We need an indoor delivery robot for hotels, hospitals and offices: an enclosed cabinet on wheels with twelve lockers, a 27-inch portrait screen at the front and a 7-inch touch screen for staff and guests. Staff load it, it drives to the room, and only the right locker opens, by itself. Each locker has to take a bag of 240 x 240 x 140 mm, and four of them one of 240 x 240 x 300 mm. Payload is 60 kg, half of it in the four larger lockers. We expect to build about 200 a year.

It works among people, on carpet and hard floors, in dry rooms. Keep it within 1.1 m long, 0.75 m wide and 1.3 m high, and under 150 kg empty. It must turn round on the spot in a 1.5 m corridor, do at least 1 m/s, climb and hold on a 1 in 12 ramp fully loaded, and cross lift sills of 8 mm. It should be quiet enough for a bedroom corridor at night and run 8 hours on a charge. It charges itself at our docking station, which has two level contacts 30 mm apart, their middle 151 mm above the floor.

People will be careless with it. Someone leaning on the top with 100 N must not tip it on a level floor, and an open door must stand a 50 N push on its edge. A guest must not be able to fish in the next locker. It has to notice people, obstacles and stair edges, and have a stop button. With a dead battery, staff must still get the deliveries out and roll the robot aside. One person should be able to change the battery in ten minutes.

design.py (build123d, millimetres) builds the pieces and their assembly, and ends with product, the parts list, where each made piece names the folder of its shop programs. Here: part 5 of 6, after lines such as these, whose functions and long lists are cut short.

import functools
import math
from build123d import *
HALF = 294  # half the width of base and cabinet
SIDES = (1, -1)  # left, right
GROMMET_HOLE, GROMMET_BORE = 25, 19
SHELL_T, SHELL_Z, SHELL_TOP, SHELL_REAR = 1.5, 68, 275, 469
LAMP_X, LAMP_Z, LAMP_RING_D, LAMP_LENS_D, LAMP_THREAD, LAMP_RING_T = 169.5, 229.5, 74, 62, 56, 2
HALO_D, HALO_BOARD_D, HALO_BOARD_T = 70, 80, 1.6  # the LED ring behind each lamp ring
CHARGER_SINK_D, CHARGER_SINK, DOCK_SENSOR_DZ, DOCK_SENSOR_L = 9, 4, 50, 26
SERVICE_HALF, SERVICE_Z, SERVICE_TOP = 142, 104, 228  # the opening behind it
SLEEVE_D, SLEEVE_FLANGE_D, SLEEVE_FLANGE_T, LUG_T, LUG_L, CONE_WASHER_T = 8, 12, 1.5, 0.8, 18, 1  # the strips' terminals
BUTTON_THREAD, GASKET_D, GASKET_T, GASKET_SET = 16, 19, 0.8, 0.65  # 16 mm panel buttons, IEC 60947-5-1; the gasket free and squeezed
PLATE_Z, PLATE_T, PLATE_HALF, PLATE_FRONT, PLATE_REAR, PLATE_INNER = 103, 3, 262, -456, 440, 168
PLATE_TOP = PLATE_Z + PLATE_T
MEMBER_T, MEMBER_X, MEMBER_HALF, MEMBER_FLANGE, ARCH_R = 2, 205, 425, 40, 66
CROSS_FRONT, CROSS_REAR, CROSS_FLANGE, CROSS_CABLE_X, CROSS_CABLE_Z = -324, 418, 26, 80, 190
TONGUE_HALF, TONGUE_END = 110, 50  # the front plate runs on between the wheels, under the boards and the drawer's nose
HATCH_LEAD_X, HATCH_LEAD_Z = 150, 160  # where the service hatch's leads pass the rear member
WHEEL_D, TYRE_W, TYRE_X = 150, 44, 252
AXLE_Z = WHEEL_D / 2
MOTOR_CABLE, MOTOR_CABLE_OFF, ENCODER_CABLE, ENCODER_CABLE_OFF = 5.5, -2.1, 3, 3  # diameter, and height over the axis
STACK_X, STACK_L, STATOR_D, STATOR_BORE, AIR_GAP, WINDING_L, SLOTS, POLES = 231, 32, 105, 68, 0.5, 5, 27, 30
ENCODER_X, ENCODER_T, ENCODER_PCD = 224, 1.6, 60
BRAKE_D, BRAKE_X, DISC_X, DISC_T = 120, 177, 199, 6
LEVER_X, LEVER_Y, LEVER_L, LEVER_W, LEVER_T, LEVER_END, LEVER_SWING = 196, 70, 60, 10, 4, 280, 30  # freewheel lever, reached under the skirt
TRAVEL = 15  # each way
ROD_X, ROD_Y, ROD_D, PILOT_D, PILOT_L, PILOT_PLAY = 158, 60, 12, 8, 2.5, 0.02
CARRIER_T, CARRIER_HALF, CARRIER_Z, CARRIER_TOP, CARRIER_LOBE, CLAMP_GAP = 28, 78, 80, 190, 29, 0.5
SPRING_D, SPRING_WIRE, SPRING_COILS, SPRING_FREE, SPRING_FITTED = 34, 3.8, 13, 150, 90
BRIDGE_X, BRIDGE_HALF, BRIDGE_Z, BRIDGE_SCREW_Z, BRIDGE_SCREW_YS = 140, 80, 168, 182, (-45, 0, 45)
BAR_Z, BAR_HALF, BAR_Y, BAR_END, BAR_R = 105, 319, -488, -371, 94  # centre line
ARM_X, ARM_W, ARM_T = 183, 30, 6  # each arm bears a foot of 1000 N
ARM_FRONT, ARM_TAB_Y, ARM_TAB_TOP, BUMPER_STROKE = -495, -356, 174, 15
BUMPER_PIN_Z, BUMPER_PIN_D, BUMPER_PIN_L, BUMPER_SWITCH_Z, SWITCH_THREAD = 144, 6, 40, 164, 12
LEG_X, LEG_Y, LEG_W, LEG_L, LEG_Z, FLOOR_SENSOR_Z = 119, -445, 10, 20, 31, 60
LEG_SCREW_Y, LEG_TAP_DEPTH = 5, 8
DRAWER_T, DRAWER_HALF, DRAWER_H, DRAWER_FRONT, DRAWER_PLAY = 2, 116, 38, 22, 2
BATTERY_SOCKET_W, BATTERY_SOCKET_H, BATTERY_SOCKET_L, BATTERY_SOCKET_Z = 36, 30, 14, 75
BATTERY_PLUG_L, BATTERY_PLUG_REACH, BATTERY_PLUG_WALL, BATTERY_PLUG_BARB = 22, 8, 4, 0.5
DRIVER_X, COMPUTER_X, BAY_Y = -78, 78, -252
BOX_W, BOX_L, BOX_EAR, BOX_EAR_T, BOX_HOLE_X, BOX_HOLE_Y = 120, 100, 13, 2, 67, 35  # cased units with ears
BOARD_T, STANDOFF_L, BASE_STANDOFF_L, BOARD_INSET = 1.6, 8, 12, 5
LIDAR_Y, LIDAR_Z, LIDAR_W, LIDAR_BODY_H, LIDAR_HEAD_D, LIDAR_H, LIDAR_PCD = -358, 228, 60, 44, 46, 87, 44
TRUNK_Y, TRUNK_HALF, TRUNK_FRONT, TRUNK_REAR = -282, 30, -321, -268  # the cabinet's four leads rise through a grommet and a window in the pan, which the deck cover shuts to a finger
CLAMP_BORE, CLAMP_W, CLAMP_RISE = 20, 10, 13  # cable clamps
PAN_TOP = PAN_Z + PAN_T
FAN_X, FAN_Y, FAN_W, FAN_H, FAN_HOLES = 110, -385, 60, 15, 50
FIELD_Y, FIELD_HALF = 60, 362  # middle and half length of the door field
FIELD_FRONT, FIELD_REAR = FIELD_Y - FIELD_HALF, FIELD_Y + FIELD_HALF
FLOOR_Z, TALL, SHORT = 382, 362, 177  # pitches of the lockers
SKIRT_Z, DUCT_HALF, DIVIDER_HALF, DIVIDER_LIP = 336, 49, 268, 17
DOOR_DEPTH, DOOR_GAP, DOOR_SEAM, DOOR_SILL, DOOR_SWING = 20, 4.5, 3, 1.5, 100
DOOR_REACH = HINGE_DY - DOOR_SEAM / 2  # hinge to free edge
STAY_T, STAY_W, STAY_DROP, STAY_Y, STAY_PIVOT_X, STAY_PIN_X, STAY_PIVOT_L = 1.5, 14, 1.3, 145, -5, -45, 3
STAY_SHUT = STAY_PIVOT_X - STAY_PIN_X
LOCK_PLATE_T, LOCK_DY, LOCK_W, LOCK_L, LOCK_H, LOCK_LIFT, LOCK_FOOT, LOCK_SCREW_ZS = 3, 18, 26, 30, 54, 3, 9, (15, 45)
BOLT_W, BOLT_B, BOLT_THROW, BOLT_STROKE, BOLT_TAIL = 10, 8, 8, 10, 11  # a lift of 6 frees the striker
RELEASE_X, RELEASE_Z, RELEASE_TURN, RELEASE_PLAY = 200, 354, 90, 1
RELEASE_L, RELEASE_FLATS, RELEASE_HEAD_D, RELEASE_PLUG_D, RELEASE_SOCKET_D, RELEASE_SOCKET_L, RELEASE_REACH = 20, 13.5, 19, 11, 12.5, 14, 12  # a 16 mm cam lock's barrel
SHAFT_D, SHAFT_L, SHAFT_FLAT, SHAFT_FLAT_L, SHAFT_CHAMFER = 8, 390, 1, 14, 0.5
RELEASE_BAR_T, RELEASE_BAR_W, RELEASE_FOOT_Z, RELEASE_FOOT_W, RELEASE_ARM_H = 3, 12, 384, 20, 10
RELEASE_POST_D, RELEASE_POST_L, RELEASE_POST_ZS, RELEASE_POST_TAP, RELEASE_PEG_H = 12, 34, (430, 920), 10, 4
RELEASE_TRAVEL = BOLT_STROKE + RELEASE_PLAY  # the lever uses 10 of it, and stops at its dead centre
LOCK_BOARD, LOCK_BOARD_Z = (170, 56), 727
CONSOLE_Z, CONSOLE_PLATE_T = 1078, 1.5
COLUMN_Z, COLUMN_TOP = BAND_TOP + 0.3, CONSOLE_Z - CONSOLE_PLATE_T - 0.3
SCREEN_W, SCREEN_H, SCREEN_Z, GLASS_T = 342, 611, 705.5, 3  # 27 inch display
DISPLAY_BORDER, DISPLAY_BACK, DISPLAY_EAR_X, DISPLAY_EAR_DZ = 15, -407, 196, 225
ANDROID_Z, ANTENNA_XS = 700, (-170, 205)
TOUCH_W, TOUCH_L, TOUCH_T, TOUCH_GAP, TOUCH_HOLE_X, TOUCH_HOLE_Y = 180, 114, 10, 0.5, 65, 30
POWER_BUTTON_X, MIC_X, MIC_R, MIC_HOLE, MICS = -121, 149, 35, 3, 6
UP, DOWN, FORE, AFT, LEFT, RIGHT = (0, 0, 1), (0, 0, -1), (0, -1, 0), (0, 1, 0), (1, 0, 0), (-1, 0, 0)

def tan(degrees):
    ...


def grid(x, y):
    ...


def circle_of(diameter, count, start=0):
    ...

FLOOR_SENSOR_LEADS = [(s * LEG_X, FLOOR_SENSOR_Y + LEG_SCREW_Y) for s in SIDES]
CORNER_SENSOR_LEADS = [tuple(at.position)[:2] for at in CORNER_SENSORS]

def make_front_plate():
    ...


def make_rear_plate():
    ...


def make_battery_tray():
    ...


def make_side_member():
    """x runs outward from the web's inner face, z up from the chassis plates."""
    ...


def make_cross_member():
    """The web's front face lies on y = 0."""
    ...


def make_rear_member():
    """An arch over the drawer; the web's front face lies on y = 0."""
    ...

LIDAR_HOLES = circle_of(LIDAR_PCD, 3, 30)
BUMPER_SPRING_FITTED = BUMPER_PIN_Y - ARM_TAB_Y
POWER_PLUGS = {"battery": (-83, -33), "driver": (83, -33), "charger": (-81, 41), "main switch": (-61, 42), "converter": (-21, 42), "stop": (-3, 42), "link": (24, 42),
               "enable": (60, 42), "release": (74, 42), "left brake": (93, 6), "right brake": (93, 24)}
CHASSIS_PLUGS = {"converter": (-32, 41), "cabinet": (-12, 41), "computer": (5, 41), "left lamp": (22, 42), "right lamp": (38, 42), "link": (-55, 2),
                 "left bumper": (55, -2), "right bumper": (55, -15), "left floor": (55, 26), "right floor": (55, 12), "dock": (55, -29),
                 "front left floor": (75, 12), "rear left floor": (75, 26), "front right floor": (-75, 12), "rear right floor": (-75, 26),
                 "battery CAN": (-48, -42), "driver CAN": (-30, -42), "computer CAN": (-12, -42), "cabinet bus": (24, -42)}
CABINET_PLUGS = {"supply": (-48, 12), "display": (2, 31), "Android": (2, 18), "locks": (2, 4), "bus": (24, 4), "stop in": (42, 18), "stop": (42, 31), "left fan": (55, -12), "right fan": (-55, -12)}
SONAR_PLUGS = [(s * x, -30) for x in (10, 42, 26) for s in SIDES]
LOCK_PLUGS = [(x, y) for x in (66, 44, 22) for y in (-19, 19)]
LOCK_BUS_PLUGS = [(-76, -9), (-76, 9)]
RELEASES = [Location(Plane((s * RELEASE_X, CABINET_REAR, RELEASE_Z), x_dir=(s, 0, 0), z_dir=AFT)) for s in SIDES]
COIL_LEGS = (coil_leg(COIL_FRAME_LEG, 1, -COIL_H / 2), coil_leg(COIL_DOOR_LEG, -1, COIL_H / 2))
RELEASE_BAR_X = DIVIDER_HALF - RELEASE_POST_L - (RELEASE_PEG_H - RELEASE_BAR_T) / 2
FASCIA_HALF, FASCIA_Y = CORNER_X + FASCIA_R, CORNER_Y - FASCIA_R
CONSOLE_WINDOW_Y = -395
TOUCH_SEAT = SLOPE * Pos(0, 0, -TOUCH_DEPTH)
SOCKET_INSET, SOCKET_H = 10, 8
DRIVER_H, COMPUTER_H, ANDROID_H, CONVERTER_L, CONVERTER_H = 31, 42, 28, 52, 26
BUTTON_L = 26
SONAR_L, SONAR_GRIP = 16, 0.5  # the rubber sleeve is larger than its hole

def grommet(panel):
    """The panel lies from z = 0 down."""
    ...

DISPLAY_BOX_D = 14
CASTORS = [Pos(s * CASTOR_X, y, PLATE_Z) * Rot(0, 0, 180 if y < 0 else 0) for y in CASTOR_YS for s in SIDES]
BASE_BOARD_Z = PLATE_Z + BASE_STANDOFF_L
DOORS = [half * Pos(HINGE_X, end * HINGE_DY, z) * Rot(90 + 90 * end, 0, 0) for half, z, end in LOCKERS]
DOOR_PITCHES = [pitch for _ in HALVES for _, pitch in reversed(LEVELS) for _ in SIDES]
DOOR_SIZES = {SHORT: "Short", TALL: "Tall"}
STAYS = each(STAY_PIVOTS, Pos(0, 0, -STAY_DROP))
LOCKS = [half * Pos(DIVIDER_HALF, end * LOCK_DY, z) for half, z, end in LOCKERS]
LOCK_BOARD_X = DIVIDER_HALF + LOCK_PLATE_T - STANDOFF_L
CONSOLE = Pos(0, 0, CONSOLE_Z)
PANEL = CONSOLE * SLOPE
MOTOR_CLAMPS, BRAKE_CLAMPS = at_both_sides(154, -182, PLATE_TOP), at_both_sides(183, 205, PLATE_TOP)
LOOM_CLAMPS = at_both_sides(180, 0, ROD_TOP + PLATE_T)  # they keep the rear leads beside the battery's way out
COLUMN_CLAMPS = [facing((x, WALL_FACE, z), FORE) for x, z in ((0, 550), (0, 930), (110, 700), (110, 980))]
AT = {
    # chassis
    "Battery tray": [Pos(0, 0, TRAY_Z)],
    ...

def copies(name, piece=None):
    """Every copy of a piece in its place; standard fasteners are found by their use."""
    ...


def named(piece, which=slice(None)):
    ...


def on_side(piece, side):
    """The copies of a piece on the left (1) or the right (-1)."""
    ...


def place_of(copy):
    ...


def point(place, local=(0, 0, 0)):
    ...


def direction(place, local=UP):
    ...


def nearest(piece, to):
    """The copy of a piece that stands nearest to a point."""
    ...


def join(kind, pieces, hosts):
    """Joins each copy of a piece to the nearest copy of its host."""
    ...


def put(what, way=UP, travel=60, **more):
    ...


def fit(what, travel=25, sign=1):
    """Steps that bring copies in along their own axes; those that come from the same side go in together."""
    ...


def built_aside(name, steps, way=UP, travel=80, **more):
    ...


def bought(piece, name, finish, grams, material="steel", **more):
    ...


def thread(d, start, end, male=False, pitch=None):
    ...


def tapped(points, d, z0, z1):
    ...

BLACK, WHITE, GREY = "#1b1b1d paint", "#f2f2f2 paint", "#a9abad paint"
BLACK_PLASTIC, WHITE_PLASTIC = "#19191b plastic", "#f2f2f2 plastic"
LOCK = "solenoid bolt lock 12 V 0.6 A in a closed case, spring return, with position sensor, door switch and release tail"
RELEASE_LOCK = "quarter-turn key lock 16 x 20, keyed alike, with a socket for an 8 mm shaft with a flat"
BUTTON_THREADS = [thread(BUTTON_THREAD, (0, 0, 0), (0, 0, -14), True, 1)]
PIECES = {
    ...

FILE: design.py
    **bought("Switch nut", "panel nut M12 x 1", "nickel", 1.4, "brass", threads=[thread(SWITCH_THREAD, (0, 0, 0), (0, 0, 3), pitch=1)]),
    **bought("Floor sensor", "infrared cliff sensor 12 V", BLACK_PLASTIC, 14, "ABS", threads=tapped([(0, -LEG_SCREW_Y)], 4, 0, -LEG_TAP_DEPTH)),
    **bought("Corner floor sensor", "time-of-flight floor sensor 12 V, 100 Hz, window at 35 degrees, switched output", BLACK_PLASTIC, 18, "ABS"),
    # The terminals, sockets and insides of the bought units are left off or drawn as plain blocks
    **bought("Battery", "LiFePO4 battery 25.6 V 45 Ah with BMS protection, thermistor and CAN", "#2a6fc9 plastic", 10800, "ABS"),
    **bought("Battery plug", "latching right-angle battery plug, 2 poles 50 A and 3 signal poles", BLACK_PLASTIC, 40, "PA6"),
    **bought("Motor driver", "two-channel servo driver 24 V 2 x 15 A, 30 A peak, CAN, enable input and two quick-stop inputs", "dark grey paint", 430, "aluminium"),
    **bought("Navigation computer", "fanless navigation computer 12 V 25 W", "aluminium", 650, "aluminium"),
    **bought("Android computer", "Android computer 12 V 10 W with Wi-Fi and 4G", "aluminium", 380, "aluminium"),
    **bought("Converter", "DC converter 24 V to 12 V 15 A", "aluminium", 270, "aluminium"),
    **bought("Lidar", "2D lidar scanner 12 V 3 W, 25 m", BLACK_PLASTIC, 170, "PC", threads=tapped(LIDAR_HOLES, 3, 0, 7)),
    **bought("Headlamp", "LED headlamp 12 V 3 W, M56", "#34363a plastic", 85, "PC", threads=[thread(LAMP_THREAD, (0, 0, 0), (0, 0, -20), True, 1.5)]),
    **bought("Lamp nut", "lamp nut M56 x 1.5", BLACK_PLASTIC, 14, "PA6", threads=[thread(LAMP_THREAD, (0, 0, 0), (0, 0, 10), pitch=1.5)]),
    **bought("LED ring", "COB LED ring 12 V 2 W, 80 x 56, on an aluminium board", WHITE_PLASTIC, 13, "aluminium"),
    **bought("Nose plug", "hole plug 10 mm, flat head 13, panel 0.8 to 3.2", BLACK_PLASTIC, 0.48, "pa66"),
    **bought("Floor plug", "hole plug 16 mm, flat head 20, panel 0.8 to 3.2", WHITE_PLASTIC, 0.95, "pa66"),
    **bought("Ring lug", "ring terminal M4 for 2.5 mm2, tinned", "nickel", 1, "copper"),
    **bought("Strip washer", "conical spring washer DIN 6796 M4, 9 x 1", "zinc steel", 0.4, "spring steel"),  # drawn pressed flat
    **bought("Dock sensor", "infrared dock receiver M12, 12 V", BLACK_PLASTIC, 8, "PC", threads=[thread(SWITCH_THREAD, (0, 0, 0), (0, 0, -DOCK_SENSOR_L), True, 1)]),
    **bought("Dock sensor nut", "panel nut M12 x 1", "nickel", 1.4, "brass", threads=[thread(SWITCH_THREAD, (0, 0, 0), (0, 0, 3), pitch=1)]),
    **bought("Speaker", "speaker 40 mm 4 ohm 3 W with adhesive gasket", BLACK_PLASTIC, 28),
    **bought("Main switch", "latching main switch 16 mm, 24 V 5 A", "#c8201e plastic", 16, "PC", threads=BUTTON_THREADS),
    **bought("Power button", "push button 16 mm, 12 V 1 A", "#2c2d30 plastic", 12, "PC", threads=BUTTON_THREADS),
    **bought("Brake release button", "push button 16 mm, momentary, 24 V 5 A", "#2c2d30 plastic", 12, "PC", threads=BUTTON_THREADS),
    **bought("Emergency stop button", "emergency stop button 16 mm, 40 mm mushroom head, latching, freed only by turning, 2 NC, 24 V 3 A, IEC 60947-5-5", "#e01818 plastic", 26, "PC", threads=BUTTON_THREADS),
    **bought("Button gasket", "flat rubber gasket 19 x 16 x 0.8", "black rubber", 0.1, "rubber NBR"),
    **bought("Button nut", "panel nut M16 x 1", "nickel", 3, "brass", threads=[thread(BUTTON_THREAD, (0, 0, 0), (0, 0, 3), pitch=1)]),
    **bought("Release lock", RELEASE_LOCK, "chrome", 14, "zinc", threads=BUTTON_THREADS),
    **bought("Release plug", RELEASE_LOCK, "chrome", 19, "zinc"),
    **bought("Release lock nut", "panel nut M16 x 1", "nickel", 3, "brass", threads=[thread(BUTTON_THREAD, (0, 0, 0), (0, 0, 3), pitch=1)]),
    **bought("Fan", "fan 60 x 15, 12 V 1.2 W, with threaded inserts", BLACK_PLASTIC, 35, "PBT-GF30", threads=tapped(grid(FAN_HOLES / 2, FAN_HOLES / 2), 4, 0, FAN_H)),
    **bought("Ultrasonic sensor", "ultrasonic range sensor 12 V, RS-485, in a rubber sleeve", BLACK_PLASTIC, 9, "rubber"),
    **bought("Chassis grommet", "rubber grommet for a 25 mm hole, 25 x 19, 2 mm panel", "black rubber", 3, "rubber"),
    **bought("Floor grommet", "rubber grommet 25 x 19 for a 1 mm panel", "black rubber", 3, "rubber"),
    **bought("Cover grommet", "rubber grommet 25 x 19 for a panel of 2.5 to 3 mm", "black rubber", 3, "rubber"),
    **bought("Lock", LOCK, "zinc steel", 125, threads=[thread(3, (0, 0, z), (-7, 0, z)) for z in LOCK_SCREW_ZS]),
    **bought("Lock bolt", LOCK, "nickel", 18),
    **bought("Hinge bush", "flanged plain bush 4 x 5.5 x 6, flange 9.5, plastic", "dark grey plastic", 0.2, "acetal (POM)"),
    **bought("Main display", "open-frame LCD display 27 inch, 12 V 30 W", BLACK, 3900),
    **bought("Cover glass", "toughened tinted cover glass 342 x 611 x 3", "#2b3345 plastic", 1570, "glass"),
    **bought("Control screen", "touch screen 7 inch, 12 V 4 W", "#dbe7f6 plastic", 240, "ABS", threads=tapped(grid(TOUCH_HOLE_X, TOUCH_HOLE_Y), 3, 0, 6)),
    **bought("Depth camera", "depth camera, USB 5 V 2 W", "#0e0e10 plastic", 40, "ABS"),
    **bought("Microphone ring", "six-microphone array, USB 5 V, with adhesive gasket", "green plastic", 25, "FR4"),
    **bought("Antenna", "self-adhesive antenna, Wi-Fi and 4G", BLACK_PLASTIC, 2, "PET"),
    **bought("Mounting tape", "double-sided foam tape 5 x 0.6", WHITE_PLASTIC, 0.1, "foam"),
    **bought("Cheek clip", "self-adhesive panel clip for an 8 mm hole", WHITE_PLASTIC, 1, "PA6"),
}

# ---------------------------------------------------------------- what moves
HANDS = (("left", 1), ("right", -1))
CORNERS = ("front left", "front right", "rear left", "rear right")
CARRIER_PIECES = ("Wheel carrier", "Carrier bush", "Axle cap", "Axle cap screw, thread lock", "Axle", "Lead seal", "Stator key", "Motor stator", "Encoder board", "Encoder screw", "Wave washer", "Bearing inner ring", "Brake")
WHEEL_PIECES = ("Hub bell", "Motor rotor", "Hub cap", "Hub cap screw", "Tyre", "Hub lid", "Hub lid screw, thread lock", "Hub seal", "Encoder magnet", "Bearing outer ring", "Brake disc")
# The depth camera sees the floor 1.5 m ahead and the lidar sees obstacles: both slow the robot, which stops from top speed in 0.45 m.
# The floor sensors are the last resort below 0.7 m/s, from which the loaded robot stops in 185, 50 ms of delay included: those at the front corners
# see the floor 275 ahead of the castors and 65 outside their tracks. Those at the rear lead by 160; it reverses at 0.3 m/s, and stops from that in 45.
# The bumper is the last resort below 0.2 m/s. Its switches trip the driver's quick stop themselves: 2 mm, 10 ms and 18 N m a wheel take 12 of its 15.
TOP_SPEED = 1200  # mm/s; the drive holds it to 800 down ramps, where the brakes alone then need 0.39 m


def of_door(k, piece):
    """The short or tall copy of a piece that belongs to locker k."""
    pitch = DOOR_PITCHES[k - 1]
    return f"{DOOR_SIZES[pitch]} {piece}-{DOOR_PITCHES[:k].count(pitch)}"


DOOR_COPIES = [of_door(k, "door") for k in range(1, len(DOORS) + 1)]
BODIES = {"frame": ["Battery tray-1"], "bumper": [c for p in ("Bumper bar", "Bumper hoop", "Bumper arm", "Bar plug", "Bumper buffer") for c in named(p)]}
JOINTS = [{"name": "bumper", "type": "slide", "on": "frame", "moves": "bumper", "at": [0, BAR_Y, BAR_Z], "axis": AFT, "range": [0, BUMPER_STROKE]}]
STOPS = [{"joint": "bumper", "at": 0, "between": ["Bumper arm-1", "Bumper slide-1"]}, {"joint": "bumper", "at": BUMPER_STROKE, "between": ["Bumper buffer-1", "Front plate-1"]}]
DRIVES, SPRINGS, FOLLOWERS, LOOPS, ROLLING = [], [], [], [], []

for k, (hand, side) in enumerate(HANDS, 1):
    carrier, wheel, plunger, lever = f"{hand} carrier", f"{hand} wheel", f"{hand} bumper switch", f"{hand} freewheel lever"
    BODIES[carrier] = [c for p in CARRIER_PIECES for c in on_side(p, side)] + [f"Spring seat-{k}"]
    BODIES[wheel] = [c for p in WHEEL_PIECES for c in on_side(p, side)]
    BODIES[plunger] = [f"Switch plunger-{k}"]
    BODIES[lever] = [f"Brake lever-{k}"]
    JOINTS += [
        # below 0 only where the floor dips
        {"name": f"{hand} suspension", "type": "slide", "on": "frame", "moves": carrier, "at": [side * ROD_X, 0, (CARRIER_Z + CARRIER_TOP) / 2], "axis": UP, "range": [-TRAVEL, TRAVEL]},
        {"name": wheel, "type": "hinge", "on": carrier, "moves": wheel, "at": [side * TYRE_X, 0, AXLE_Z], "axis": LEFT},
        {"name": plunger, "type": "slide", "on": "frame", "moves": plunger, "at": point(place_of(f"Switch plunger-{k}")), "axis": AFT, "range": [0, BUMPER_STROKE + 1]},
        {"name": lever, "type": "hinge", "on": carrier, "moves": lever, "at": point(place_of(f"Brake lever-{k}")), "axis": [-side, 0, 0], "range": [0, LEVER_SWING],
         "holds_by": [f"Brake lever-{k}", f"Brake-{k}"]},
    ]
    rings = on_side("Stop ring", side)
    STOPS += [{"joint": f"{hand} suspension", "at": end, "between": [f"Wheel carrier-{k}", copy]} for end, copy in ((-TRAVEL, rings[0]), (TRAVEL, rings[-1]))]
    STOPS += [{"joint": lever, "at": end, "between": [f"Brake lever-{k}", f"Brake-{k}"]} for end in (0, LEVER_SWING)]
    FOLLOWERS.append({"joint": plunger, "between": [f"Switch plunger-{k}", f"Bumper arm-{k}"], "toward": -1})
    DRIVES.append({"joint": wheel, "by": [f"Motor stator-{k}", f"Motor rotor-{k}"], "rated": 12, "peak": 25, "speed": round(math.degrees(TOP_SPEED / AXLE_Z)), "brake": True})
    ROLLING.append([wheel, f"Tyre-{k}"])
    SPRINGS += [{"copy": c, "from": [carrier, point(place_of(c))], "to": ["frame", point(place_of(c), (0, 0, SPRING_FITTED))]} for c in on_side("Suspension spring", side)]
    SPRINGS += [{"copy": c, "from": ["frame", point(place_of(c))], "to": ["bumper", point(place_of(c), (0, 0, BUMPER_SPRING_FITTED))]} for c in on_side("Bumper spring", side)]

for k, corner in enumerate(CORNERS, 1):
    swivel, wheels = f"{corner} castor swivel", f"{corner} castor wheel"
    BODIES[swivel], BODIES[wheels] = [f"Castor fork-{k}"], [f"Castor wheels-{k}"]
    JOINTS += [
        {"name": swivel, "type": "hinge", "on": "frame", "moves": swivel, "at": point(CASTORS[k - 1]), "axis": UP},
        {"name": wheels, "type": "hinge", "on": swivel, "moves": wheels, "at": point(place_of(f"Castor wheels-{k}")), "axis": LEFT},
    ]
    ROLLING.append([wheels, f"Castor wheels-{k}"])

for k, (at, leaf) in enumerate(zip(DOORS, DOOR_COPIES), 1):
    hinge, lock, stay, spring = f"door {k}", f"lock {k}", f"stay {k}", place_of(f"Door spring-{k}")
    BODIES[hinge] = [leaf, of_door(k, "door rib"), f"Striker-{k}", f"Stay pivot-{k}", f"Stay pivot washer-{k}", f"Stay pivot screw, thread lock-{k}"]
    BODIES[stay] = [f"Door stay-{k}", f"Stay buffer-{k}"]
    BODIES[lock] = [f"Lock bolt-{k}"]
    JOINTS += [
        {"name": lock, "type": "slide", "on": "frame", "moves": lock, "at": point(LOCKS[k - 1], (-LOCK_W / 2, 0, LOCK_LIFT)), "axis": UP, "range": [0, BOLT_STROKE]},
        {"name": hinge, "type": "hinge", "on": "frame", "moves": hinge, "at": point(at), "axis": direction(at, DOWN), "range": [0, DOOR_SWING],
         "after": {lock: BOLT_STROKE}, "holds_by": [f"Striker-{k}", f"Lock bolt-{k}"]},
        {"name": stay, "type": "hinge", "on": hinge, "moves": stay, "at": point(STAYS[k - 1], (0, 0, -STAY_T / 2)), "axis": UP},
    ]
    LOOPS.append({"between": [stay, "frame"], "type": "slot", "at": point(STAYS[k - 1], (-STAY_SHUT, 0, -STAY_T / 2)), "axis": UP, "along": direction(STAYS[k - 1], RIGHT)})
    STOPS += [
        {"joint": hinge, "at": 0, "between": [leaf, nearest("Door buffer", point(at, (0, DOOR_REACH, 0)))]},
        {"joint": hinge, "at": DOOR_SWING, "between": [f"Stay buffer-{k}", f"Stay pin-{k}"]},
    ]
    DRIVES.append({"joint": lock, "by": [f"Lock-{k}", f"Lock bolt-{k}"], "rated": 8, "peak": 15, "speed": 80, "brake": False})
    SPRINGS.append({"copy": f"Door spring-{k}", "from": ["frame", point(spring, COIL_LEGS[0][1])], "to": [hinge, point(spring, COIL_LEGS[1][1])]})

for k, (hand, side) in enumerate(HANDS, 1):
    key, bar = f"{hand} release key", f"{hand} release bar"
    BODIES[key] = [f"Release {piece}-{k}" for piece in ("plug", "shaft", "lever")]
    BODIES[bar] = [f"Release bar-{k}"]
    lifted = {f"lock {n}": BOLT_STROKE for n, at in enumerate(LOCKS, 1) if at.position.X * side > 0}
    JOINTS += [
        {"name": key, "type": "hinge", "on": "frame", "moves": key, "at": point(RELEASES[k - 1], (0, 0, -RELEASE_L / 2)), "axis": [0, -side, 0], "range": [0, RELEASE_TURN],
         "after": lifted, "holds_by": [f"Release plug-{k}", f"Release lock-{k}"]},
        {"name": bar, "type": "slide", "on": "frame", "moves": bar, "at": [side * (RELEASE_BAR_X - RELEASE_BAR_T / 2), FIELD_Y, RELEASE_POST_ZS[0]], "axis": UP, "range": [0, RELEASE_TRAVEL], "after": lifted},
    ]
    STOPS += [{"joint": bar, "at": end, "between": [f"Release bar-{k}", f"Release peg, thread lock-{2 * k}"]} for end in (0, RELEASE_TRAVEL)]
    FOLLOWERS.append({"joint": bar, "between": [f"Release bar-{k}", f"Release lever-{k}"], "toward": -1})

# ---------------------------------------------------------------- joins
SHELVES, PLATE_NUTS = "Left hinged shelf; Right hinged shelf", ("Castor nut", "Plate nut M5", "Plate nut M4", "Tray standoff")
PADS_ON = {**{f"Battery strap-{k}": on_side("Battery pad", side)[:4] for k, side in enumerate(SIDES, 1)}, "Drawer-1": named("Battery pad", slice(8, None))}
HINGE_NUTS = {wall: [nut for nut in named("Hinge nut") if place_of(nut).position.Y * end > 0] for wall, end in (("Front wall-1", -1), ("Rear wall-1", 1))}
OVER_DOORS = [f"{piece}-{2 * half + level}" if level else "Locker ceiling-1" for half in (0, 1) for level in (0, 2, 1) for piece in SHELVES.split("; ")]
JOINS = [
    # MIG and TIG: chassis, shell, bumper and cabinet pan
    *join("weld", "Front plate; Rear plate; Drawer runner", "Battery tray"),
    *join("weld", "Drawer runner", "Front plate"),
    *join("weld", "Side member", "Front plate; Rear plate"),
    *[[cross, member, "weld"] for cross in ("Cross member-1", "Rear member-1") for member in named("Side member")],
    ["Cross member-1", "Front plate-1", "weld"],
    ["Rear member-1", "Rear plate-1", "weld"],
    *join("weld", "Shell top", "Base shell"),
    *join("weld", "Bumper hoop; Bumper arm", "Bumper bar"),
    *join("weld", "Pan rail; Pan tab; Sensor band", "Cabinet pan"),
    *join("weld", "Band ledge", "Sensor band"),
    # spot welds in the laps and TIG stitches at the butts: carcass and doors
    *join("weld", "Centre wall; Divider; Front wall; Rear wall", "Locker floor; Locker ceiling"),
    *join("weld", "Centre wall", "Divider"),
    *[[copy, host, "weld"] for piece, first in (("Left hinged shelf", 0), ("Right hinged shelf", 1)) for k, copy in enumerate(named(piece))
      for end in [(first + k // 2) % 2] for host in (f"Centre wall-{end + 1}", f"Divider-{end + 1}", ("Front wall-1", "Rear wall-1")[end])],
    *join("weld", "Rear rail", "Rear wall"),
    *join("weld", "Display bracket; Fascia bracket", "Front wall"),
    *join("weld", "Release lug", "Locker floor"),
    *join("weld", "Release lever", "Release shaft"),
    *join("weld", "Latch guard; Release post", "Lock plate"),
    *[[copy, leaf, "weld"] for k, leaf in enumerate(DOOR_COPIES, 1) for copy in (f"Striker-{k}", of_door(k, "door rib"))],
    *[[of_door(k, "stop rod"), of_door(k, "hinge bracket"), "weld"] for k in range(1, len(DOORS) + 1)],
    *[[copy, "Front plate-1" if place_of(copy).position.Y < TONGUE_END else "Rear plate-1", "press"] for piece in PLATE_NUTS for copy in named(piece)],
    *join("press", "Bridge nut; Adjuster clinch nut", "Spring bridge"),
    *join("press", "Hatch nut", "Front hatch"),
    *join("press", "Deck nut", "Side member"),
    *join("press", "Bumper pin nut; Lidar bracket nut", "Cross member"),

    *join("press", "Drawer nut", "Rear member"),
    *join("press", "Strap stud", "Drawer"),
    *join("press", "Cover nut", "Deck"),
    *join("press", "Pan stud", "Cabinet pan"),
    *join("press", "Band nut", "Locker floor"),
    *join("press", "Lock plate nut", "Divider"),
    *join("press", "Roof standoff", "Locker ceiling"),
    *[[nut, sheet, "press"] for nut, sheet in zip(named("Stay nut"), OVER_DOORS)],
    *[[pivot, leaf, "press"] for pivot, leaf in zip(named("Stay pivot"), DOOR_COPIES)],
    *join("press", "Rear panel nut", "Rear rail"),
    *join("press", "Lock board standoff", "Lock plate"),
    *join("press", "Display nut", "Display bracket"),
    *join("press", "Fascia nut", "Fascia bracket"),
    *join("press", "Android standoff; Cabinet board standoff; Console nut", "Front wall"),
    *[[nut, wall, "press"] for wall, nuts in HINGE_NUTS.items() for nut in nuts],
    *join("press", "Screen bracket nut", "Console plate"),
    *join("press", "Charging block nut", "Base shell"),
    *join("press", "Pod insert", "Camera pod"),
    *join("press", "Rib insert", "Console rib"),
    # fits
    *join("press", "Stop ring", "Guide rod"),
    *join("press", "Motor stator", "Axle"),
    *[[ring, axle, "press"] for ring, axle in zip(named("Bearing inner ring", slice(2, None)), named("Axle"))],
    *[[ring, host, "press"] for ring, host in zip(named("Bearing outer ring"), named("Hub lid") + named("Hub bell"))],
    *join("press", "Hub seal", "Hub lid"),  # its rubber jacket is 0.3 over the bore, and drawn as fitted
    *join("press", "Lead seal", "Axle"),
    *join("press", "Bar plug", "Bumper bar"),  # it holds by ribs, which are left off
    *join("press", "Ultrasonic sensor", "Sensor band"),
    *join("snap", "Battery plug", "Battery"),
    *[[buffer, stay, "snap"] for buffer, stay in zip(named("Stay buffer"), named("Door stay"))],
    *[[f"Hinge bush-{2 * k - n}", of_door(k, "hinge bracket"), "press"] for k in range(1, len(DOORS) + 1) for n in (0, 1)],
    *[[f"Hinge clip-{2 * k - n}", of_door(k, "hinge rod"), "snap"] for k in range(1, len(DOORS) + 1) for n in (0, 1)],
    *[[copy, host, "snap"] for copy, host in zip(named("Chassis grommet"), ["Cross member-1"] * 2 + ["Rear member-1"] * 3)],
    *join("snap", "Cover grommet", "Deck cover"),
    *join("snap", "Nose plug", "Base shell"),
    *join("snap", "Floor grommet; Floor plug", "Locker floor"),
    *join("snap", "Cheek clip", "Fascia bracket"),
    # bonds
    *join("glue", "Motor rotor; Tyre", "Hub bell"),
    *join("glue", "Carrier bush", "Wheel carrier"),  # retaining compound, cured with the carrier on its rods
    *join("glue", "Bumper buffer", "Bumper bar"),
    *join("glue", "Encoder magnet", "Hub lid"),
    *[[pad, host, "glue"] for host, pads in PADS_ON.items() for pad in pads],
    *[[clamp, host, "glue"] for clamp, host in zip(named("Cable clamp"), ["Front plate-1"] * 2 + ["Rear plate-1"] * 2 + named("Spring bridge") + ["Front wall-1"] * 4)],
    *join("glue", "Speaker", "Base shell"),
    *join("glue", "Door buffer", "Lock plate"),
    *join("glue", "Cover glass", "Main display"),
    *join("glue", "Depth camera", "Camera pod"),
    *join("glue", "Corner insert", "Mounting tape"),
    *join("glue", "Console rib; Microphone ring; Antenna", "Console"),
    *[[copy, f"{hand.title()} cheek-1", "glue"] for hand, side in HANDS for piece in ("Cheek clip", "Mounting tape") for copy in on_side(piece, side)],
]


# ---------------------------------------------------------------- order of assembly
def with_nuts(sheet, travel=80, way=UP):
    """A sheet gets its clinch nuts on the press before it is fitted."""
    return built_aside(sheet.lower(), [put(sheet), *fit([nut for nut, host, kind in JOINS if host == sheet and kind == "press"])], way, travel)


def drive_wheel_steps(hand, side):
    def here(piece):
        return on_side(piece, side)

    def bearing(k):
        return [here("Bearing inner ring")[k], here("Bearing outer ring")[k]]

    out, inward = (side, 0, 0), (-side, 0, 0)
    bell = [put(here("Hub bell")), put(here("Motor rotor"), inward), put(bearing(1), out), put(here("Tyre"), out)]
    lid = [put(here("Hub lid")), put(here("Hub seal"), inward), put(bearing(0), out), put(here("Encoder magnet"), out)]
    hub = [
        put(here("Axle")), put(here("Stator key")), put(here("Motor stator"), out), put(here("Encoder board"), inward, 90), *fit(here("Encoder screw")), put(here("Wave washer"), inward, 80),
        *built_aside(f"{hand} bell", bell, out), put(here("Hub cap"), out), *fit(here("Hub cap screw")),
        *built_aside(f"{hand} lid", lid, inward, 90), *fit(here("Hub lid screw, thread lock")),
        put(here("Brake") + here("Brake disc") + here("Brake lever"), inward, 70), put(here("Lead seal"), inward, 20),
    ]
    rings, seats, washers = here("Stop ring"), here("Spring seat"), here("Rod washer")
    return [
        put(here("Guide rod"), UP, 30), put(rings[:2], UP, 160),
        *built_aside(f"{hand} carrier", [put(here("Wheel carrier")), *fit(here("Carrier bush"), 35, -1)], UP, 160),
        put(rings[2:], UP, 20), put(seats[:1], UP, 110), put(here("Suspension spring"), UP, 110), put(seats[1:], UP, 60),
        # The rods stand by their pilots; their screws are tightened last, one against the other, and then the bridge's
        *built_aside(f"{hand} bridge", [put(here("Spring bridge")), *fit(here("Bridge nut") + here("Adjuster clinch nut"))], UP, 110),
        *fit(washers), *fit(here("Rod foot screw, thread lock") + here("Rod head screw, thread lock")), *fit(here("Bridge screw, thread lock")),
        *fit(here("Adjuster screw"), 40), *fit(here("Adjuster lock nut")),
        *built_aside(f"{hand} hub motor", hub, DOWN, 110), put(here("Axle cap"), DOWN, 20), *fit(here("Axle cap screw, thread lock")),
    ]


def lock_plate_steps(hand, side):
    def here(piece):
        return on_side(piece, side)

    inward = (-side, 0, 0)
    plate = [put(here("Lock plate")), put(here("Latch guard"), (side, 0, 0), 20), *fit(here("Release post")), *fit(here("Lock board standoff"), sign=-1),
             put(here("Lock") + here("Lock bolt"), inward), *fit(here("Lock screw")), put(here("Lock board"), inward), *fit(here("Lock board screw")),
             put(here("Release bar"), inward, 30), *fit(here("Release peg, thread lock")), *fit(here("Door buffer"), sign=-1)]
    return [*built_aside(f"{hand} lock plate", plate, (side, 0, 0), 110), *fit(here("Lock plate screw"))]


def door_steps(k):
    """Door, stay, bracket and spring are joined on the bench, where the door stands open and the spring is only lightly wound."""
    def pair(piece):
        return [f"{piece}-{2 * k - 1}", f"{piece}-{2 * k}"]

    out, inward = direction(DOORS[k - 1], LEFT), direction(DOORS[k - 1], RIGHT)
    unit = [put(of_door(k, "hinge bracket")), put(of_door(k, "stop rod"), UP, TALL), *fit(pair("Hinge bush")), {"put": [f"Door spring-{k}"], "path": [[0, 0, 5], [30 * v for v in out]]},
            put(DOOR_COPIES[k - 1], out), put([f"Striker-{k}", of_door(k, "door rib")], inward, 30), put(f"Stay pivot-{k}", UP, 10), put(of_door(k, "hinge rod"), UP, TALL + 10), put(pair("Hinge clip"), inward, 30),
            *[{"put": [f"{piece}-{k}"], "path": [[0, 0, -10], [30 * v for v in inward]]} for piece in ("Door stay", "Stay pivot washer", "Stay pivot screw, thread lock")]]
    opened = dict.fromkeys(BODIES[f"door {k}"], [DOOR_REACH * v for v in out])
    screws = {"put": pair("Hinge screw, nylon patch"), "path": [direction(DOORS[k - 1], (0, 70, 0)), [90 * v for v in out]], "aside": opened}
    stay = [{"put": [f"{piece}-{k}"], "path": [[0, 0, -25], [reach * v for v in out]], "aside": opened} for piece, reach in (("Stay buffer", HALF), ("Stay pin", 70), ("Stay pin screw, thread lock", 70))]
    return [*built_aside(f"door {k}", unit, out, HALF, aside={f"Lock bolt-{k}": [0, 0, BOLT_STROKE]}), screws, *stay]


def cheek_steps(hand, side):
    steps = [put(f"{hand.title()} cheek-1"), *[put(on_side(piece, side), (side, -1, 0), 20) for piece in ("Mounting tape", "Corner insert")], *fit(on_side("Cheek clip", side), sign=-1)]
    return built_aside(f"{hand} cheek", steps, (side, 0, 0), 90)


SLOPE_UP = direction(PANEL)
# Weldments are coated before the next pieces go on, and leads are plugged as their units are fitted; neither is a step here
ORDER = [
    # chassis
    put("Battery tray"), put("Drawer runner"),
    *with_nuts("Front plate-1"), *with_nuts("Rear plate-1"), *with_nuts("Side member-1"), *with_nuts("Side member-2"),
    *with_nuts("Cross member-1", 190), *with_nuts("Rear member-1", 190), *fit("Chassis grommet"), *fit("Drawer peg, thread lock"),
    *[step for hand in HANDS for step in drive_wheel_steps(*hand)],
    *[put([f"Castor {part}-{k}" for part in ("plate", "fork", "wheels")], DOWN) for k in range(1, 5)], *fit("Castor screw, thread lock"),
    *[put(rail, direction(place_of(rail), LEFT)) for rail in named("Skirt rail")], *fit("Skirt rail screw, thread lock"), put("Corner floor sensor", DOWN), *fit("Corner sensor screw, nylon patch"),
    # nose and bumper
    put("Sensor leg", DOWN), put("Floor sensor", DOWN), *fit("Leg screw"), *with_nuts("Front hatch-1"), *fit("Hatch screw"),
    {"put": named("Bumper switch") + named("Switch plunger"), "path": [[0, 65, 0], [0, 0, 150]]}, *fit("Switch nut", 40), put("Bumper slide"),
    *built_aside("bumper", [put("Bumper bar"), put("Bumper hoop"), put("Bumper arm"), *fit("Bar plug"), *fit("Bumper buffer")]),
    put("Slide washer"), *fit("Slide screw, nylon patch"),
    *[put(on_side(piece, s), (-s, 0, 0), 30) for s in SIDES for piece in ("Bumper pin washer", "Bumper spring")], *fit("Bumper pin", 55),
    *built_aside("lidar", [put("Lidar bracket"), put("Lidar"), *fit("Lidar screw")], FORE), *fit("Lidar bracket screw"),
    # electronics on the chassis; every lead is plugged from above, before the shell goes on
    *[{"put": [unit], "path": [[0, 0, 60], [0, 12, 0], [0, 0, 120]]} for unit in ("Motor driver-1", "Navigation computer-1")], *fit("Case screw, thread lock"),
    put(["Power board-1", "Chassis board-1"]), *fit("Base board screw"), put("Converter"), *fit("Converter screw"),
    put(named("Cable clamp", slice(6)), UP, 30),
    # shell and deck
    *built_aside("shell", [
        put("Base shell"), *fit("Charging block nut"), put("Shell top", UP, 20), put("Rear guard", AFT), *fit("Guard screw"),
        *fit(["Button gasket-1", "Button gasket-4"]), *fit("Main switch", 40), *fit("Brake release button", 40), *fit(["Button nut-1", "Button nut-4"], 35),
        *fit("LED ring", sign=-1), *fit("Lamp ring"), *fit("Headlamp", 50), *fit("Lamp nut", 45), *fit("Speaker", sign=-1), *fit("Nose plug"),
    ], UP, 260),
    *built_aside("deck", [put("Deck"), *fit("Cover nut"), put("Cabinet post"), *fit("Post foot screw, thread lock")]), *fit("Deck screw"),
    *built_aside("deck cover", [put("Deck cover"), *fit("Cover grommet")]), *fit("Cover screw"),
    # cabinet
    *built_aside("cabinet pan", [put("Cabinet pan"), put("Pan rail", DOWN), put("Pan tab", DOWN), put("Sensor band"), put("Band ledge"), *fit("Pan stud", sign=-1), put("Fan"), *fit("Fan screw"), *fit("Ultrasonic sensor")]),
    *fit("Post head screw, thread lock"),
    *built_aside("carcass", [
        put("Locker floor"), *fit("Band nut"), put("Release lug", DOWN), *with_nuts("Divider-1"), *with_nuts("Divider-2"), put("Centre wall"),
        *[step for k in (1, 3, 2, 4) for piece in SHELVES.split("; ") for step in with_nuts(f"{piece}-{k}", 300, LEFT if k < 3 else RIGHT)],
        *with_nuts("Locker ceiling-1"),
        *built_aside("front wall", [put("Front wall"), *fit("Console nut"), *fit(HINGE_NUTS["Front wall-1"]), *fit("Android standoff", sign=-1), *fit("Cabinet board standoff", sign=-1),
                                    put("Display bracket", FORE), put("Fascia bracket", FORE), *fit("Display nut"), *fit("Fascia nut")], FORE),
        *built_aside("rear wall", [put("Rear wall"), *fit(HINGE_NUTS["Rear wall-1"]), put("Rear rail", AFT), *fit("Rear panel nut")], AFT),
        put("Floor grommet", UP, 20),
        *[step for k, (hand, _) in enumerate(HANDS, 1) for step in built_aside(f"{hand} release shaft", [put(f"Release shaft-{k}"), put(f"Release lever-{k}", FORE, 20)], AFT, SHAFT_L + 20)],
    ]),
    *fit("Foot nut"), put("Band shim", UP, 30), *fit("Band screw"), *[{"put": on_side("Floor plug", s), "path": [[0, 0, 20], [s * 100, 0, 0]]} for s in SIDES],
    {"put": named("Release lock nut"), "path": [[0, 0, 30], [0, 40, 0]]}, put(named("Release lock") + named("Release plug"), AFT, 45),
    *[step for hand in HANDS for step in lock_plate_steps(*hand)],
    *[step for k in range(1, len(DOORS) + 1) for step in door_steps(k)],
    put("Rear panel", AFT), *fit("Rear panel screw"),
    put("Roof tray"), put("Roof rim"), *fit("Roof screw"),
    # front column
    put(named("Cable clamp", slice(6, None)), FORE, 30), put("Android computer", FORE, 120), *fit("Android screw"), put("Cabinet board", FORE, 120), *fit("Cabinet board screw"),
    *built_aside("display", [put("Main display"), put("Cover glass", FORE)], FORE), *fit("Display screw"),
    *built_aside("console", [
        put("Console plate"), *fit("Screen bracket nut"),
        *built_aside("control screen", [put("Screen bracket"), put("Control screen", SLOPE_UP), *fit("Control screen screw")]), *fit("Screen bracket screw"),
        *built_aside("console cap", [
            put("Console"), *[step for k in (1, 2) for step in built_aside(f"rib {k}", [put(f"Console rib-{k}"), *fit(named("Rib insert", slice(2 * k - 2, 2 * k)))], DOWN, 100)],
            *fit(["Button gasket-2", "Button gasket-3"]), *fit("Power button", 40), *fit("Emergency stop button", 40), *fit(["Button nut-2", "Button nut-3"], 35), put("Microphone ring", DOWN, 90), put("Antenna", DOWN, 90),
        ], UP, 100), *fit("Rib screw"),
    ], FORE), *fit("Console screw"),
    *built_aside("fascia", [put("Fascia"), *built_aside("camera pod", [put("Camera pod"), *fit("Pod insert"), *fit("Depth camera", 30, -1)], FORE), *fit("Pod screw")], FORE, 160),
    *fit("Fascia screw, nylon patch"),
    *[step for hand in HANDS for step in cheek_steps(*hand)],
    # The drawer and its hatch go in last, as they do in service
    *built_aside("drawer", [
        put("Drawer"), *fit("Strap stud", sign=-1), put(PADS_ON["Drawer-1"]), put("Battery"),
        *[step for strap in named("Battery strap") for step in built_aside(strap.lower(), [put(strap), put(PADS_ON[strap], LEFT, 40)], UP, 130)], *fit("Strap nut"),
    ], AFT, SHELL_REAR - DRAWER_FRONT + 10), *fit("Drawer screw"), *fit("Battery plug", 90),
    *built_aside("charging block", [
        put("Charging block"), *fit("Charging strip"), *fit("Strip sleeve", sign=-1), *fit("Ring lug"), *fit("Strip washer"), *fit("Strip screw, nylon patch"), *fit("Dock sensor", 30), *fit("Dock sensor nut"),
    ], AFT), *fit("Charging block screw"),
]

SWIVELS = [f"{corner} castor swivel" for corner in CORNERS]
WAVES = ((1, 4, 8, 9), (5, 2, 12, 7), (3, 6, 10, 11))  # four locks at a time, 2.4 A on the bus
CARRIERS = [f"{hand} suspension" for hand, _ in HANDS]
SHOW = [
    {"move": {SWIVELS[0]: 180, SWIVELS[1]: 180, "roll": 80}, "seconds": 0.5},
    {"move": {"roll": 300, **dict.fromkeys(CARRIERS, 10)}, "seconds": 0.5, "steady": True},
    {"move": {"roll": 500, **dict.fromkeys(CARRIERS, 0)}, "seconds": 0.6},
    *[step for before, wave in zip(((), *WAVES), WAVES) for step in (
        {"move": {f"lock {k}": BOLT_STROKE * (k in wave) for k in before + wave}, "light": True, "seconds": 0.1},
        {"move": {f"door {k}": DOOR_SWING for k in wave}, "seconds": 0.6},
    )],
    {"move": {f"lock {k}": BOLT_STROKE for wave in WAVES for k in wave}, "seconds": 0.1},
    {"move": {f"door {k}": 0 for wave in WAVES for k in wave}, "seconds": 1},
    {"move": {"bumper": BUMPER_STROKE, **{f"lock {k}": 0 for wave in WAVES for k in wave}}, "seconds": 0.3},
    {"move": {"bumper": 0, **{s: 360 if k < 2 else 180 for k, s in enumerate(SWIVELS)}, "roll": 0}, "seconds": 1.4},
]


# ---------------------------------------------------------------- harness
BAY_SOCKET_Y = BAY_Y - BOX_L / 2 + SOCKET_INSET
ANDROID_SOCKET_Z, DISPLAY_PORT_Y = ANDROID_Z + BOX_L / 2 - SOCKET_INSET, DISPLAY_BACK + DISPLAY_BOX_D - 3
LOOP_Y, LOOP_Z, CROSSING_Z = -100, 165, 178  # crest of the motor leads' loops; where they cross to the driver
RISING_Y = -368  # the loom behind the display
BRAKE_CABLE, SENSOR_CABLE, BUS_CABLE, LOCK_CABLE = 3.5, 3, 3.5, 3.5  # diameters
# The order of the cables round each clamp
LOOMS = (
    ("main switch", "left brake", "rear left floor", "dock", "charger plus", "charger minus", "battery CAN"),
    ("converter in", "converter out", "release", "rear right floor", "right brake"),
)
RISING = ("Android", "Ethernet")
FALLING = ("4G", "button", "Wi-Fi", "screen", "camera", "microphones")


def run(d, corners, body="frame"):
    """Points along a cable that goes from corner to corner on one body; each corner is rounded to 3.3 diameters."""
    corners = [Vector(corner) for corner in corners]
    ways = [(b - a).normalized() for a, b in zip(corners, corners[1:])]
    marks = [(corners[0], ways[0])]
    for corner, before, after in zip(corners[1:], ways, ways[1:]):
        reach = 3.3 * d * tan(before.get_angle(after) / 2)
        if reach > 0.5:
            marks += [(corner - before * reach, before), (corner + after * reach, after)]
    marks.append((corners[-1], ways[-1]))
    return [[body, [round(v, 2) for v in at], [round(v, 4) for v in way]] for at, way in marks]


def cable(d, *corners, loop_from=()):
    """A cable on the frame; loop_from is its run on a wheel carrier, from which it hangs over in a free loop."""
    return {"d": d, "finish": "black rubber", "through": [*loop_from, *run(d, corners)]}


def from_plug(board, plug, z):
    """Straight up from a plug of a base board."""
    return out_of(AT[board][0], (*plug, BOARD_T), z - BASE_BOARD_Z - BOARD_T)


def power(plug, z=BASE_BOARD_Z):
    return from_plug("Power board", POWER_PLUGS[plug], z)


def chassis(plug, z=BASE_BOARD_Z):
    return from_plug("Chassis board", CHASSIS_PLUGS[plug], z)


def cabinet(plug, reach, z=None):
    """Forward from a plug of the cabinet board, and from there up or down to a height."""
    root, out = out_of(AT["Cabinet board"][0], (*CABINET_PLUGS.get(plug, plug), BOARD_T), reach)
    return [root, out] + [(*out[:2], z)] * (z is not None)


def through_clamp(clamp, before, after, order=("",), name=""):
    """Through a clamp, from one distance along its axis to the other, at the cable's place round the ring."""
    dx, dz = circle_of(CLAMP_BORE - 7, len(order))[order.index(name)] if name else (0, 0)
    return [point(clamp, (dx, dy, CLAMP_RISE + dz)) for dy in (before, after)]


def in_loom(name, plug):
    """Forward over a spring bridge, and across and down to a plug of a base board. The battery's lead, which has no name, lies in the middle of the left loom."""
    clamp, order = next(pair for pair in zip(LOOM_CLAMPS, LOOMS) if name in (*pair[1], ""))
    ends = through_clamp(clamp, BRIDGE_HALF + 40, -BRIDGE_HALF - 15, order, name)
    return [*ends, (*plug[0][:2], ends[1][2]), plug[0]]


def rising(name):
    return through_clamp(COLUMN_CLAMPS[0], -25, 25, RISING, name)


def falling(name, start, to_x):
    """Down the front wall from the console, to the Android computer."""
    return [*start, *through_clamp(COLUMN_CLAMPS[1], 25, -25, FALLING, name), (to_x, RISING_Y, ANDROID_SOCKET_Z + 45), *to_android(to_x)]


def in_window(x):
    return (x, CONSOLE_WINDOW_Y + 15, CONSOLE_Z - 12)


def to_driver(dx, z):
    return [(DRIVER_X + dx, BAY_SOCKET_Y, z), (DRIVER_X + dx, BAY_SOCKET_Y, PLATE_TOP + DRIVER_H + SOCKET_H)]


def to_computer(dx, z):
    return [(COMPUTER_X + dx, BAY_SOCKET_Y, z), (COMPUTER_X + dx, BAY_SOCKET_Y, PLATE_TOP + COMPUTER_H + SOCKET_H)]


def from_converter(along, z):
    return out_of(AT["Converter"][0], (along, CONVERTER_L / 2 - SOCKET_INSET, CONVERTER_H + SOCKET_H), z - BASE_BOARD_Z - CONVERTER_H - SOCKET_H)


def up_the_trunk(quarter, z, onward):
    """From a height in the base, up through one quarter of the cover's grommet, and forward under the front wall to a run that rises from the pan."""
    dx, dy = circle_of(GROMMET_BORE / 2, 4, 45)[quarter]
    over = PAN_TOP + 22 + dy
    return [(dx, TRUNK_Y + dy, z), (dx, TRUNK_Y + dy, over), (dx, onward[0][1], over), *onward]


def through_grommet(y, side, quarter, before, after):
    """Through one quarter of a cross member's grommet, or its middle, from one distance along y to the other."""
    dx, dz = [*circle_of(GROMMET_BORE / 2, 4), (0, 0)][quarter]
    return [(side * (CROSS_CABLE_X + dx), y + dy, CROSS_CABLE_Z + dz) for dy in (before, after)]


def to_android(x, y=RISING_Y):
    return [(x, y, ANDROID_SOCKET_Z), (x, FIELD_FRONT - STANDOFF_L - ANDROID_H - SOCKET_H, ANDROID_SOCKET_Z)]


def out_of(place, local, reach):
    """From a point of a unit, along its own z axis."""
    return [point(place * Pos(local), (0, 0, z)) for z in (0, reach)]


def from_battery(down):
    """Out of the side of its plug, past the drawer's wall."""
    return [point(AT["Battery plug"][0], (x, down, BATTERY_PLUG_L / 2)) for x in (BATTERY_SOCKET_W / 2, HATCH_LEAD_X + 15)]


def slack_of_hatch(k):
    """A loop behind the drawer, which lets the hatch be laid aside, and on through the rear member."""
    dx, dz = circle_of(GROMMET_BORE / 2, 3, 90)[k]
    y = CROSS_REAR + 20 + 6 * k
    return [(-70, y, SERVICE_TOP - 15), (-70, y, HATCH_LEAD_Z + dz), *[(HATCH_LEAD_X + dx, at, HATCH_LEAD_Z + dz) for at in (y, CROSS_REAR - 60)]]


# Rails
#   25.6 V, 50 A peak: battery and its BMS, one plug with its CAN, 2 x 6 mm2 -> power board; charged at 8 A from the strips through a 10 A fuse and two diodes
#   25.6 V, 20 A (42 A for 2 s): 30 A fuse and the stop relays K1 and K2 in series, 2 x 4 mm2 -> motor driver
#     K1 closes first, onto 10 ohm across K2, and K2 when the driver is charged; the rails behind both are read, so a welded contact shows at each start
#   25.6 V, 7 A: 10 A fuse and relay K3, which the main switch pulls -> converter and stop loops (3 A fuse)
#   25.6 V, 1.8 A: 3 A fuse ahead of K3 -> brake release button
#   12 V, 10 A: converter -> chassis board -> navigation computer (5 A fuse), lamps, LED rings, floor and dock sensors, and cabinet board (10 A fuse)
#   12 V, 7 A: cabinet board -> Android computer, display, lock boards, fans and range sensors, each branch behind a self-resetting fuse
#   5 V: driver -> encoders; Android computer's USB -> camera, microphones; regulators on the boards
# Loads and inputs
#   hub motors, 15 A rated and 30 A peak in a phase: driver channels 1 and 2; 3 x 2 mm2 through each axle
#   encoders and Hall sensors: driver; 8 x 0.08 mm2 through each axle
#   brakes, 0.9 A each: power board, fed by stop loop A and clamped at 40 V, so that they close fast; 4 x 0.5 mm2 with the lever's switch
#   stop button, 4 x 0.5 mm2 by way of the cabinet board: contact A feeds K1 and the brakes, contact B feeds K2 and the driver's enable input
#   freewheel levers: their switches lie in the enable line; brake release button: lifts both brakes while it is held, with the robot stopped or off
#     once the stop button is freed, the robot stays still until it is started from the console
#   bumper switches: each NC contact straight to a quick-stop input of the driver, which then only reverses; each NO contact to the chassis board
#   six floor sensors, dock sensor, headlamps and LED rings: chassis board; lidar and speakers: navigation computer
#   driver, navigation computer and BMS: CAN from the chassis board; Android computer: Ethernet from the navigation computer
#   range sensors and lock boards: RS-485 at 19.2 kbit/s from the chassis board, which biases it, by way of the cabinet board; fans: cabinet board
#   locks, 0.6 A each, and their door switches: one channel each of the two lock boards; 4 x 0.35 mm2
# Each lead ends in a keyed plug, and on the chassis board each pinout has its own number of ways; all plugs but the battery's are left off
CABLES = [
    # supply
    cable(9, *from_battery(4), *in_loom("", power("battery"))),
    cable(8, *power("driver", 225), *to_driver(-30, 225)),
    cable(5, *from_converter(-20, 215), *in_loom("converter in", power("converter"))),
    cable(5.5, *from_converter(8, 195), *in_loom("converter out", chassis("converter"))),
    cable(4.5, *chassis("computer", 240), *to_computer(30, 240)),
    cable(5.5, *chassis("cabinet", 245), *up_the_trunk(1, 245, cabinet("supply", 45, 400)[::-1])),
    *[cable(3.5, point(lug, (LUG_L, 0, 2.5)), point(lug, (65 + 5 * s, 0, 2.5)), (95, *slack_of_hatch(k)[0][1:]), *slack_of_hatch(k),
            *in_loom(name, from_plug("Power board", (POWER_PLUGS["charger"][0] - 2 * s, POWER_PLUGS["charger"][1]), BASE_BOARD_Z)))
      for k, s, name, lug in zip((0, 2), SIDES, ("charger plus", "charger minus"), AT["Ring lug"])],
    cable(SENSOR_CABLE, *out_of(AT["Dock sensor"][0], (0, 0, -DOCK_SENSOR_L), -14), *slack_of_hatch(1), *in_loom("dock", chassis("dock"))),
    *[cable(3.5, *out_of(AT[button][0], (0, 0, -BUTTON_L), -60), *in_loom(plug, power(plug))) for button, plug in (("Main switch", "main switch"), ("Brake release button", "release"))],
    # stop loops and buses
    cable(4.5, *power("stop", 255), *up_the_trunk(3, 255, cabinet("stop in", 45, 400)[::-1])),
    cable(SENSOR_CABLE, *power("enable", 240), *to_driver(0, 240)),
    cable(5, *power("link", 160), *reversed(chassis("link", 160))),
    cable(BUS_CABLE, *from_battery(-8), *in_loom("battery CAN", chassis("battery CAN"))),
    cable(BUS_CABLE, *chassis("driver CAN", 225), *to_driver(20, 225)),
    cable(BUS_CABLE, *chassis("computer CAN", 225), *to_computer(-22, 225)),
    cable(BUS_CABLE, *chassis("cabinet bus", 262), *up_the_trunk(0, 262, cabinet("bus", 35, 400)[::-1])),
    cable(5, *reversed(to_computer(-34, 205)), *up_the_trunk(2, 205, [(-16, RISING_Y, 400), (-16, RISING_Y, 480)]), *rising("Ethernet"), (-16, RISING_Y, ANDROID_Z - 70), *to_android(-16)),
    cable(4, (LIDAR_W / 2, LIDAR_Y, LIDAR_Z + 12), (CROSS_CABLE_X - 20, LIDAR_Y, LIDAR_Z + 12), *through_grommet(CROSS_FRONT, 1, 2, -34, 8), *to_computer(-10, CROSS_CABLE_Z)),
]

for k, (hand, side) in enumerate(HANDS):
    carrier = f"{hand} carrier"
    for d, off_axis, inner_x, end_x, end_r, aside in ((MOTOR_CABLE, MOTOR_CABLE_OFF, 125, 232.5, STATOR_BORE / 2, -4), (ENCODER_CABLE, ENCODER_CABLE_OFF, 133, ENCODER_X + ENCODER_T, 20, 4)):
        in_axle = [(end_x, end_r), (end_x, off_axis), (inner_x, off_axis), (inner_x, 25)]
        on_carrier = run(d, [(side * x, 0, AXLE_Z + z) for x, z in in_axle], carrier)
        held = [point(MOTOR_CLAMPS[k], (side * aside, dy, rise)) for dy, rise in ((20, CLAMP_RISE), (-22, CLAMP_RISE), (-60 - 2 * aside, CROSSING_Z - PLATE_TOP))]
        across = [(DRIVER_X + 42 + 2 * aside, held[-1][1], CROSSING_Z)] if side > 0 else []
        CABLES.append(cable(d, (side * inner_x, LOOP_Y, LOOP_Z), *held, *across, *to_driver(side * (45 + 1.5 * aside), CROSSING_Z), loop_from=on_carrier))
    brake_x = BRAKE_CLAMPS[k].position.X
    on_carrier = run(BRAKE_CABLE, [(brake_x, y, AXLE_Z + z) for y, z in ((BRAKE_D / 2, 0), (84, 0), (84, 20))], carrier)
    brake_loom, switch_back = in_loom(f"{hand} brake", power(f"{hand} brake")), CROSS_FRONT + MEMBER_T + 24
    lamp, speaker = AT["Headlamp"][k], AT["Speaker"][k]
    speaker_way = (to_computer(12, CROSS_CABLE_Z), [(10, CROSS_FRONT + 14, CROSS_CABLE_Z), *to_computer(-46, CROSS_CABLE_Z)])[k]
    front, rear = CORNER_SENSOR_LEADS[k], CORNER_SENSOR_LEADS[k + 2]
    CABLES += [
        cable(BRAKE_CABLE, (brake_x, 150, 150), *through_clamp(BRAKE_CLAMPS[k], -20, 45), (brake_x, 250, brake_loom[0][2]), *brake_loom, loop_from=on_carrier),
        cable(SENSOR_CABLE, *chassis(f"{hand} bumper", 170), (side * ARM_X, -200, 190), (side * ARM_X, switch_back + 30, 175), (side * ARM_X, switch_back, 175)),
        cable(SENSOR_CABLE, (side * ARM_X, switch_back, 190), (side * ARM_X, switch_back + 25, 190), (side * 150, switch_back + 32, 212), *to_driver(7 + 23 * side, 212)),
        cable(SENSOR_CABLE, *chassis(f"{hand} floor", 185), *through_grommet(CROSS_FRONT, side, 3, 45, -20), (side * LEG_X, FLOOR_SENSOR_LEADS[k][1], 150), (*FLOOR_SENSOR_LEADS[k], PLATE_Z)),
        cable(SENSOR_CABLE, *chassis(f"front {hand} floor", 195), *through_grommet(CROSS_FRONT, side, 4, 45, -65), (side * 110, front[1] - 8, 138), (*front, 138), (*front, PLATE_Z)),
        cable(SENSOR_CABLE, (*rear, PLATE_Z), (*rear, 190), (rear[0], 270, 190), *in_loom(f"rear {hand} floor", chassis(f"rear {hand} floor"))),
        cable(SENSOR_CABLE, *chassis(f"{hand} lamp", 205), *through_grommet(CROSS_FRONT, side, 1, 45, -20), *reversed(out_of(lamp, (0, 0, -34), -25))),
        cable(2, *out_of(lamp, (0, -12, -34), -12), *[point(lamp, (0, 3 - HALO_BOARD_D / 2, z)) for z in (-46, -LAMP_RING_T - SHELL_T - HALO_BOARD_T)]),  # on to the LED ring
        cable(SENSOR_CABLE, *out_of(speaker, (0, 0, -19), -25), *through_grommet(CROSS_FRONT, side, 0, -20, 14), *speaker_way),
    ]

# cabinet
STOP_LEAD = [at for clamp in COLUMN_CLAMPS[2:] for at in through_clamp(clamp, -20, 20)]
STOP_DROP = out_of(AT["Emergency stop button"][0], (0, 0, -BUTTON_L), -16)  # from here it passes through the opening in the console rib
CABLES += [
    cable(4.5, *cabinet("Android", 35, 490), *rising("Android"), (-6, RISING_Y, ANDROID_Z - 70), *to_android(-6)),
    cable(5, *cabinet("display", FIELD_FRONT - STANDOFF_L - BOARD_T - DISPLAY_PORT_Y, SCREEN_Z - 100)),
    cable(4.5, *cabinet("stop", 35, 540), *STOP_LEAD, in_window(180), (*in_window(180)[:2], STOP_DROP[1][2]), *reversed(STOP_DROP)),
    cable(5, (6, DISPLAY_PORT_Y, SCREEN_Z + 100), (6, DISPLAY_PORT_Y, SCREEN_Z + 125), (6, RISING_Y + 6, SCREEN_Z + 125), *to_android(6, RISING_Y + 4)),
    cable(4, *falling("screen", [*out_of(CONSOLE * TOUCH_SEAT, (20, 0, -6), -22), in_window(20)], 26)),
    cable(3.5, *falling("microphones", [*out_of(AT["Microphone ring"][0], (0, 0, 5), 25), in_window(MIC_X - 15)], 38)),
    cable(2.5, *falling("button", [*out_of(AT["Power button"][0], (0, 0, -BUTTON_L), -15), in_window(POWER_BUTTON_X + 15)], -38)),
    *[cable(1.5, *falling(name, [*out_of(at, (0, 0, 1), 15), in_window(math.copysign(MIC_X - 5, x))], math.copysign(48, x))) for name, at, x in zip(("Wi-Fi", "4G"), AT["Antenna"], ANTENNA_XS)],
    cable(3.5, *falling("camera", [(-28, y, COLUMN_TOP - 13) for y in (FASCIA_Y - 6, RISING_Y - 20)], -28)),
    *[cable(2.5, *cabinet(f"{hand} fan", 53, PAN_TOP + 8), (side * (FAN_X - FAN_W / 2), FAN_Y + 20, PAN_TOP + 8)) for hand, side in HANDS],
]

for k, sonar in enumerate(AT["Ultrasonic sensor"]):
    side, z = SIDES[k % 2], PAN_TOP + 8
    reach, *way = (
        (60, (side * 24, -422, z)),
        (22, (side * 160, -335, z)),
        (28, (side * 31, FIELD_FRONT, z), (side * 31, FIELD_REAR + 18, z), (side * 225, FIELD_REAR + 30, z)),
    )[k // 2]
    CABLES.append(cable(SENSOR_CABLE, *cabinet(SONAR_PLUGS[k], reach, z), *way, *reversed(out_of(sonar, (0, 0, -SONAR_L), -12))))

# The bus hangs in loops in the duct, so that each lock plate draws out far enough to unplug it
BUS_IN, BUS_ON, BUS_END = (out_of(AT["Lock board"][board], (*LOCK_BUS_PLUGS[plug], BOARD_T), 100) for board, plug in ((0, 0), (0, 1), (1, 0)))
CABLES += [
    cable(5, *cabinet("locks", 25, FLOOR_Z - 28), (0, TRUNK_Y + 36, FLOOR_Z - 28), (0, TRUNK_Y + 100, FLOOR_Z - 20), (0, FIELD_Y, FLOOR_Z - 20), (0, FIELD_Y, FLOOR_Z + 40), (80, BUS_IN[1][1], LOCK_BOARD_Z + 90), (*BUS_IN[1][:2], LOCK_BOARD_Z + 90), *reversed(BUS_IN)),
    cable(5, *BUS_ON, *[(x, y, FLOOR_Z + 90) for x, y, _ in (BUS_ON[1], BUS_END[1])], *reversed(BUS_END)),
]

for k, lock in enumerate(LOCKS):
    (x, y), (reach, aside) = LOCK_PLUGS[k % 6], ((46, 4), (56, -7), (46, 6))[k % 6 // 2]
    end = [point(lock, (dx, aside * math.copysign(1, y), LOCK_H - 10)) for dx in (LOCK_BOARD_X - BOARD_T - reach - DIVIDER_HALF, -LOCK_L)]
    CABLES.append(cable(LOCK_CABLE, *out_of(AT["Lock board"][k // 6], (x, y, BOARD_T), reach), *end))


if __name__ == "__main__":
    assembly = Compound(children=[
        *copies("Battery tray", make_battery_tray()),  # Battery tray
        *copies("Front plate", make_front_plate()),  # Front plate
        *copies("Rear plate", make_rear_plate()),  # Rear plate
        *copies("Side member", make_side_member()),  # Side member
        *copies("Cross member", make_cross_member()),  # Cross member
        *copies("Rear member", make_rear_member()),  # Rear member
        *copies("Castor nut"),  # Castor nut
        *copies("Deck nut"),  # Deck nut
        *copies("Bumper pin nut"),  # Bumper pin nut
        *copies("Plate nut M5"),  # Plate nut M5
        *copies("Plate nut M4"),  # Plate nut M4
        *copies("Lidar bracket nut"),  # Lidar bracket nut
        *copies("Chassis grommet", grommet(MEMBER_T)),  # Chassis grommet
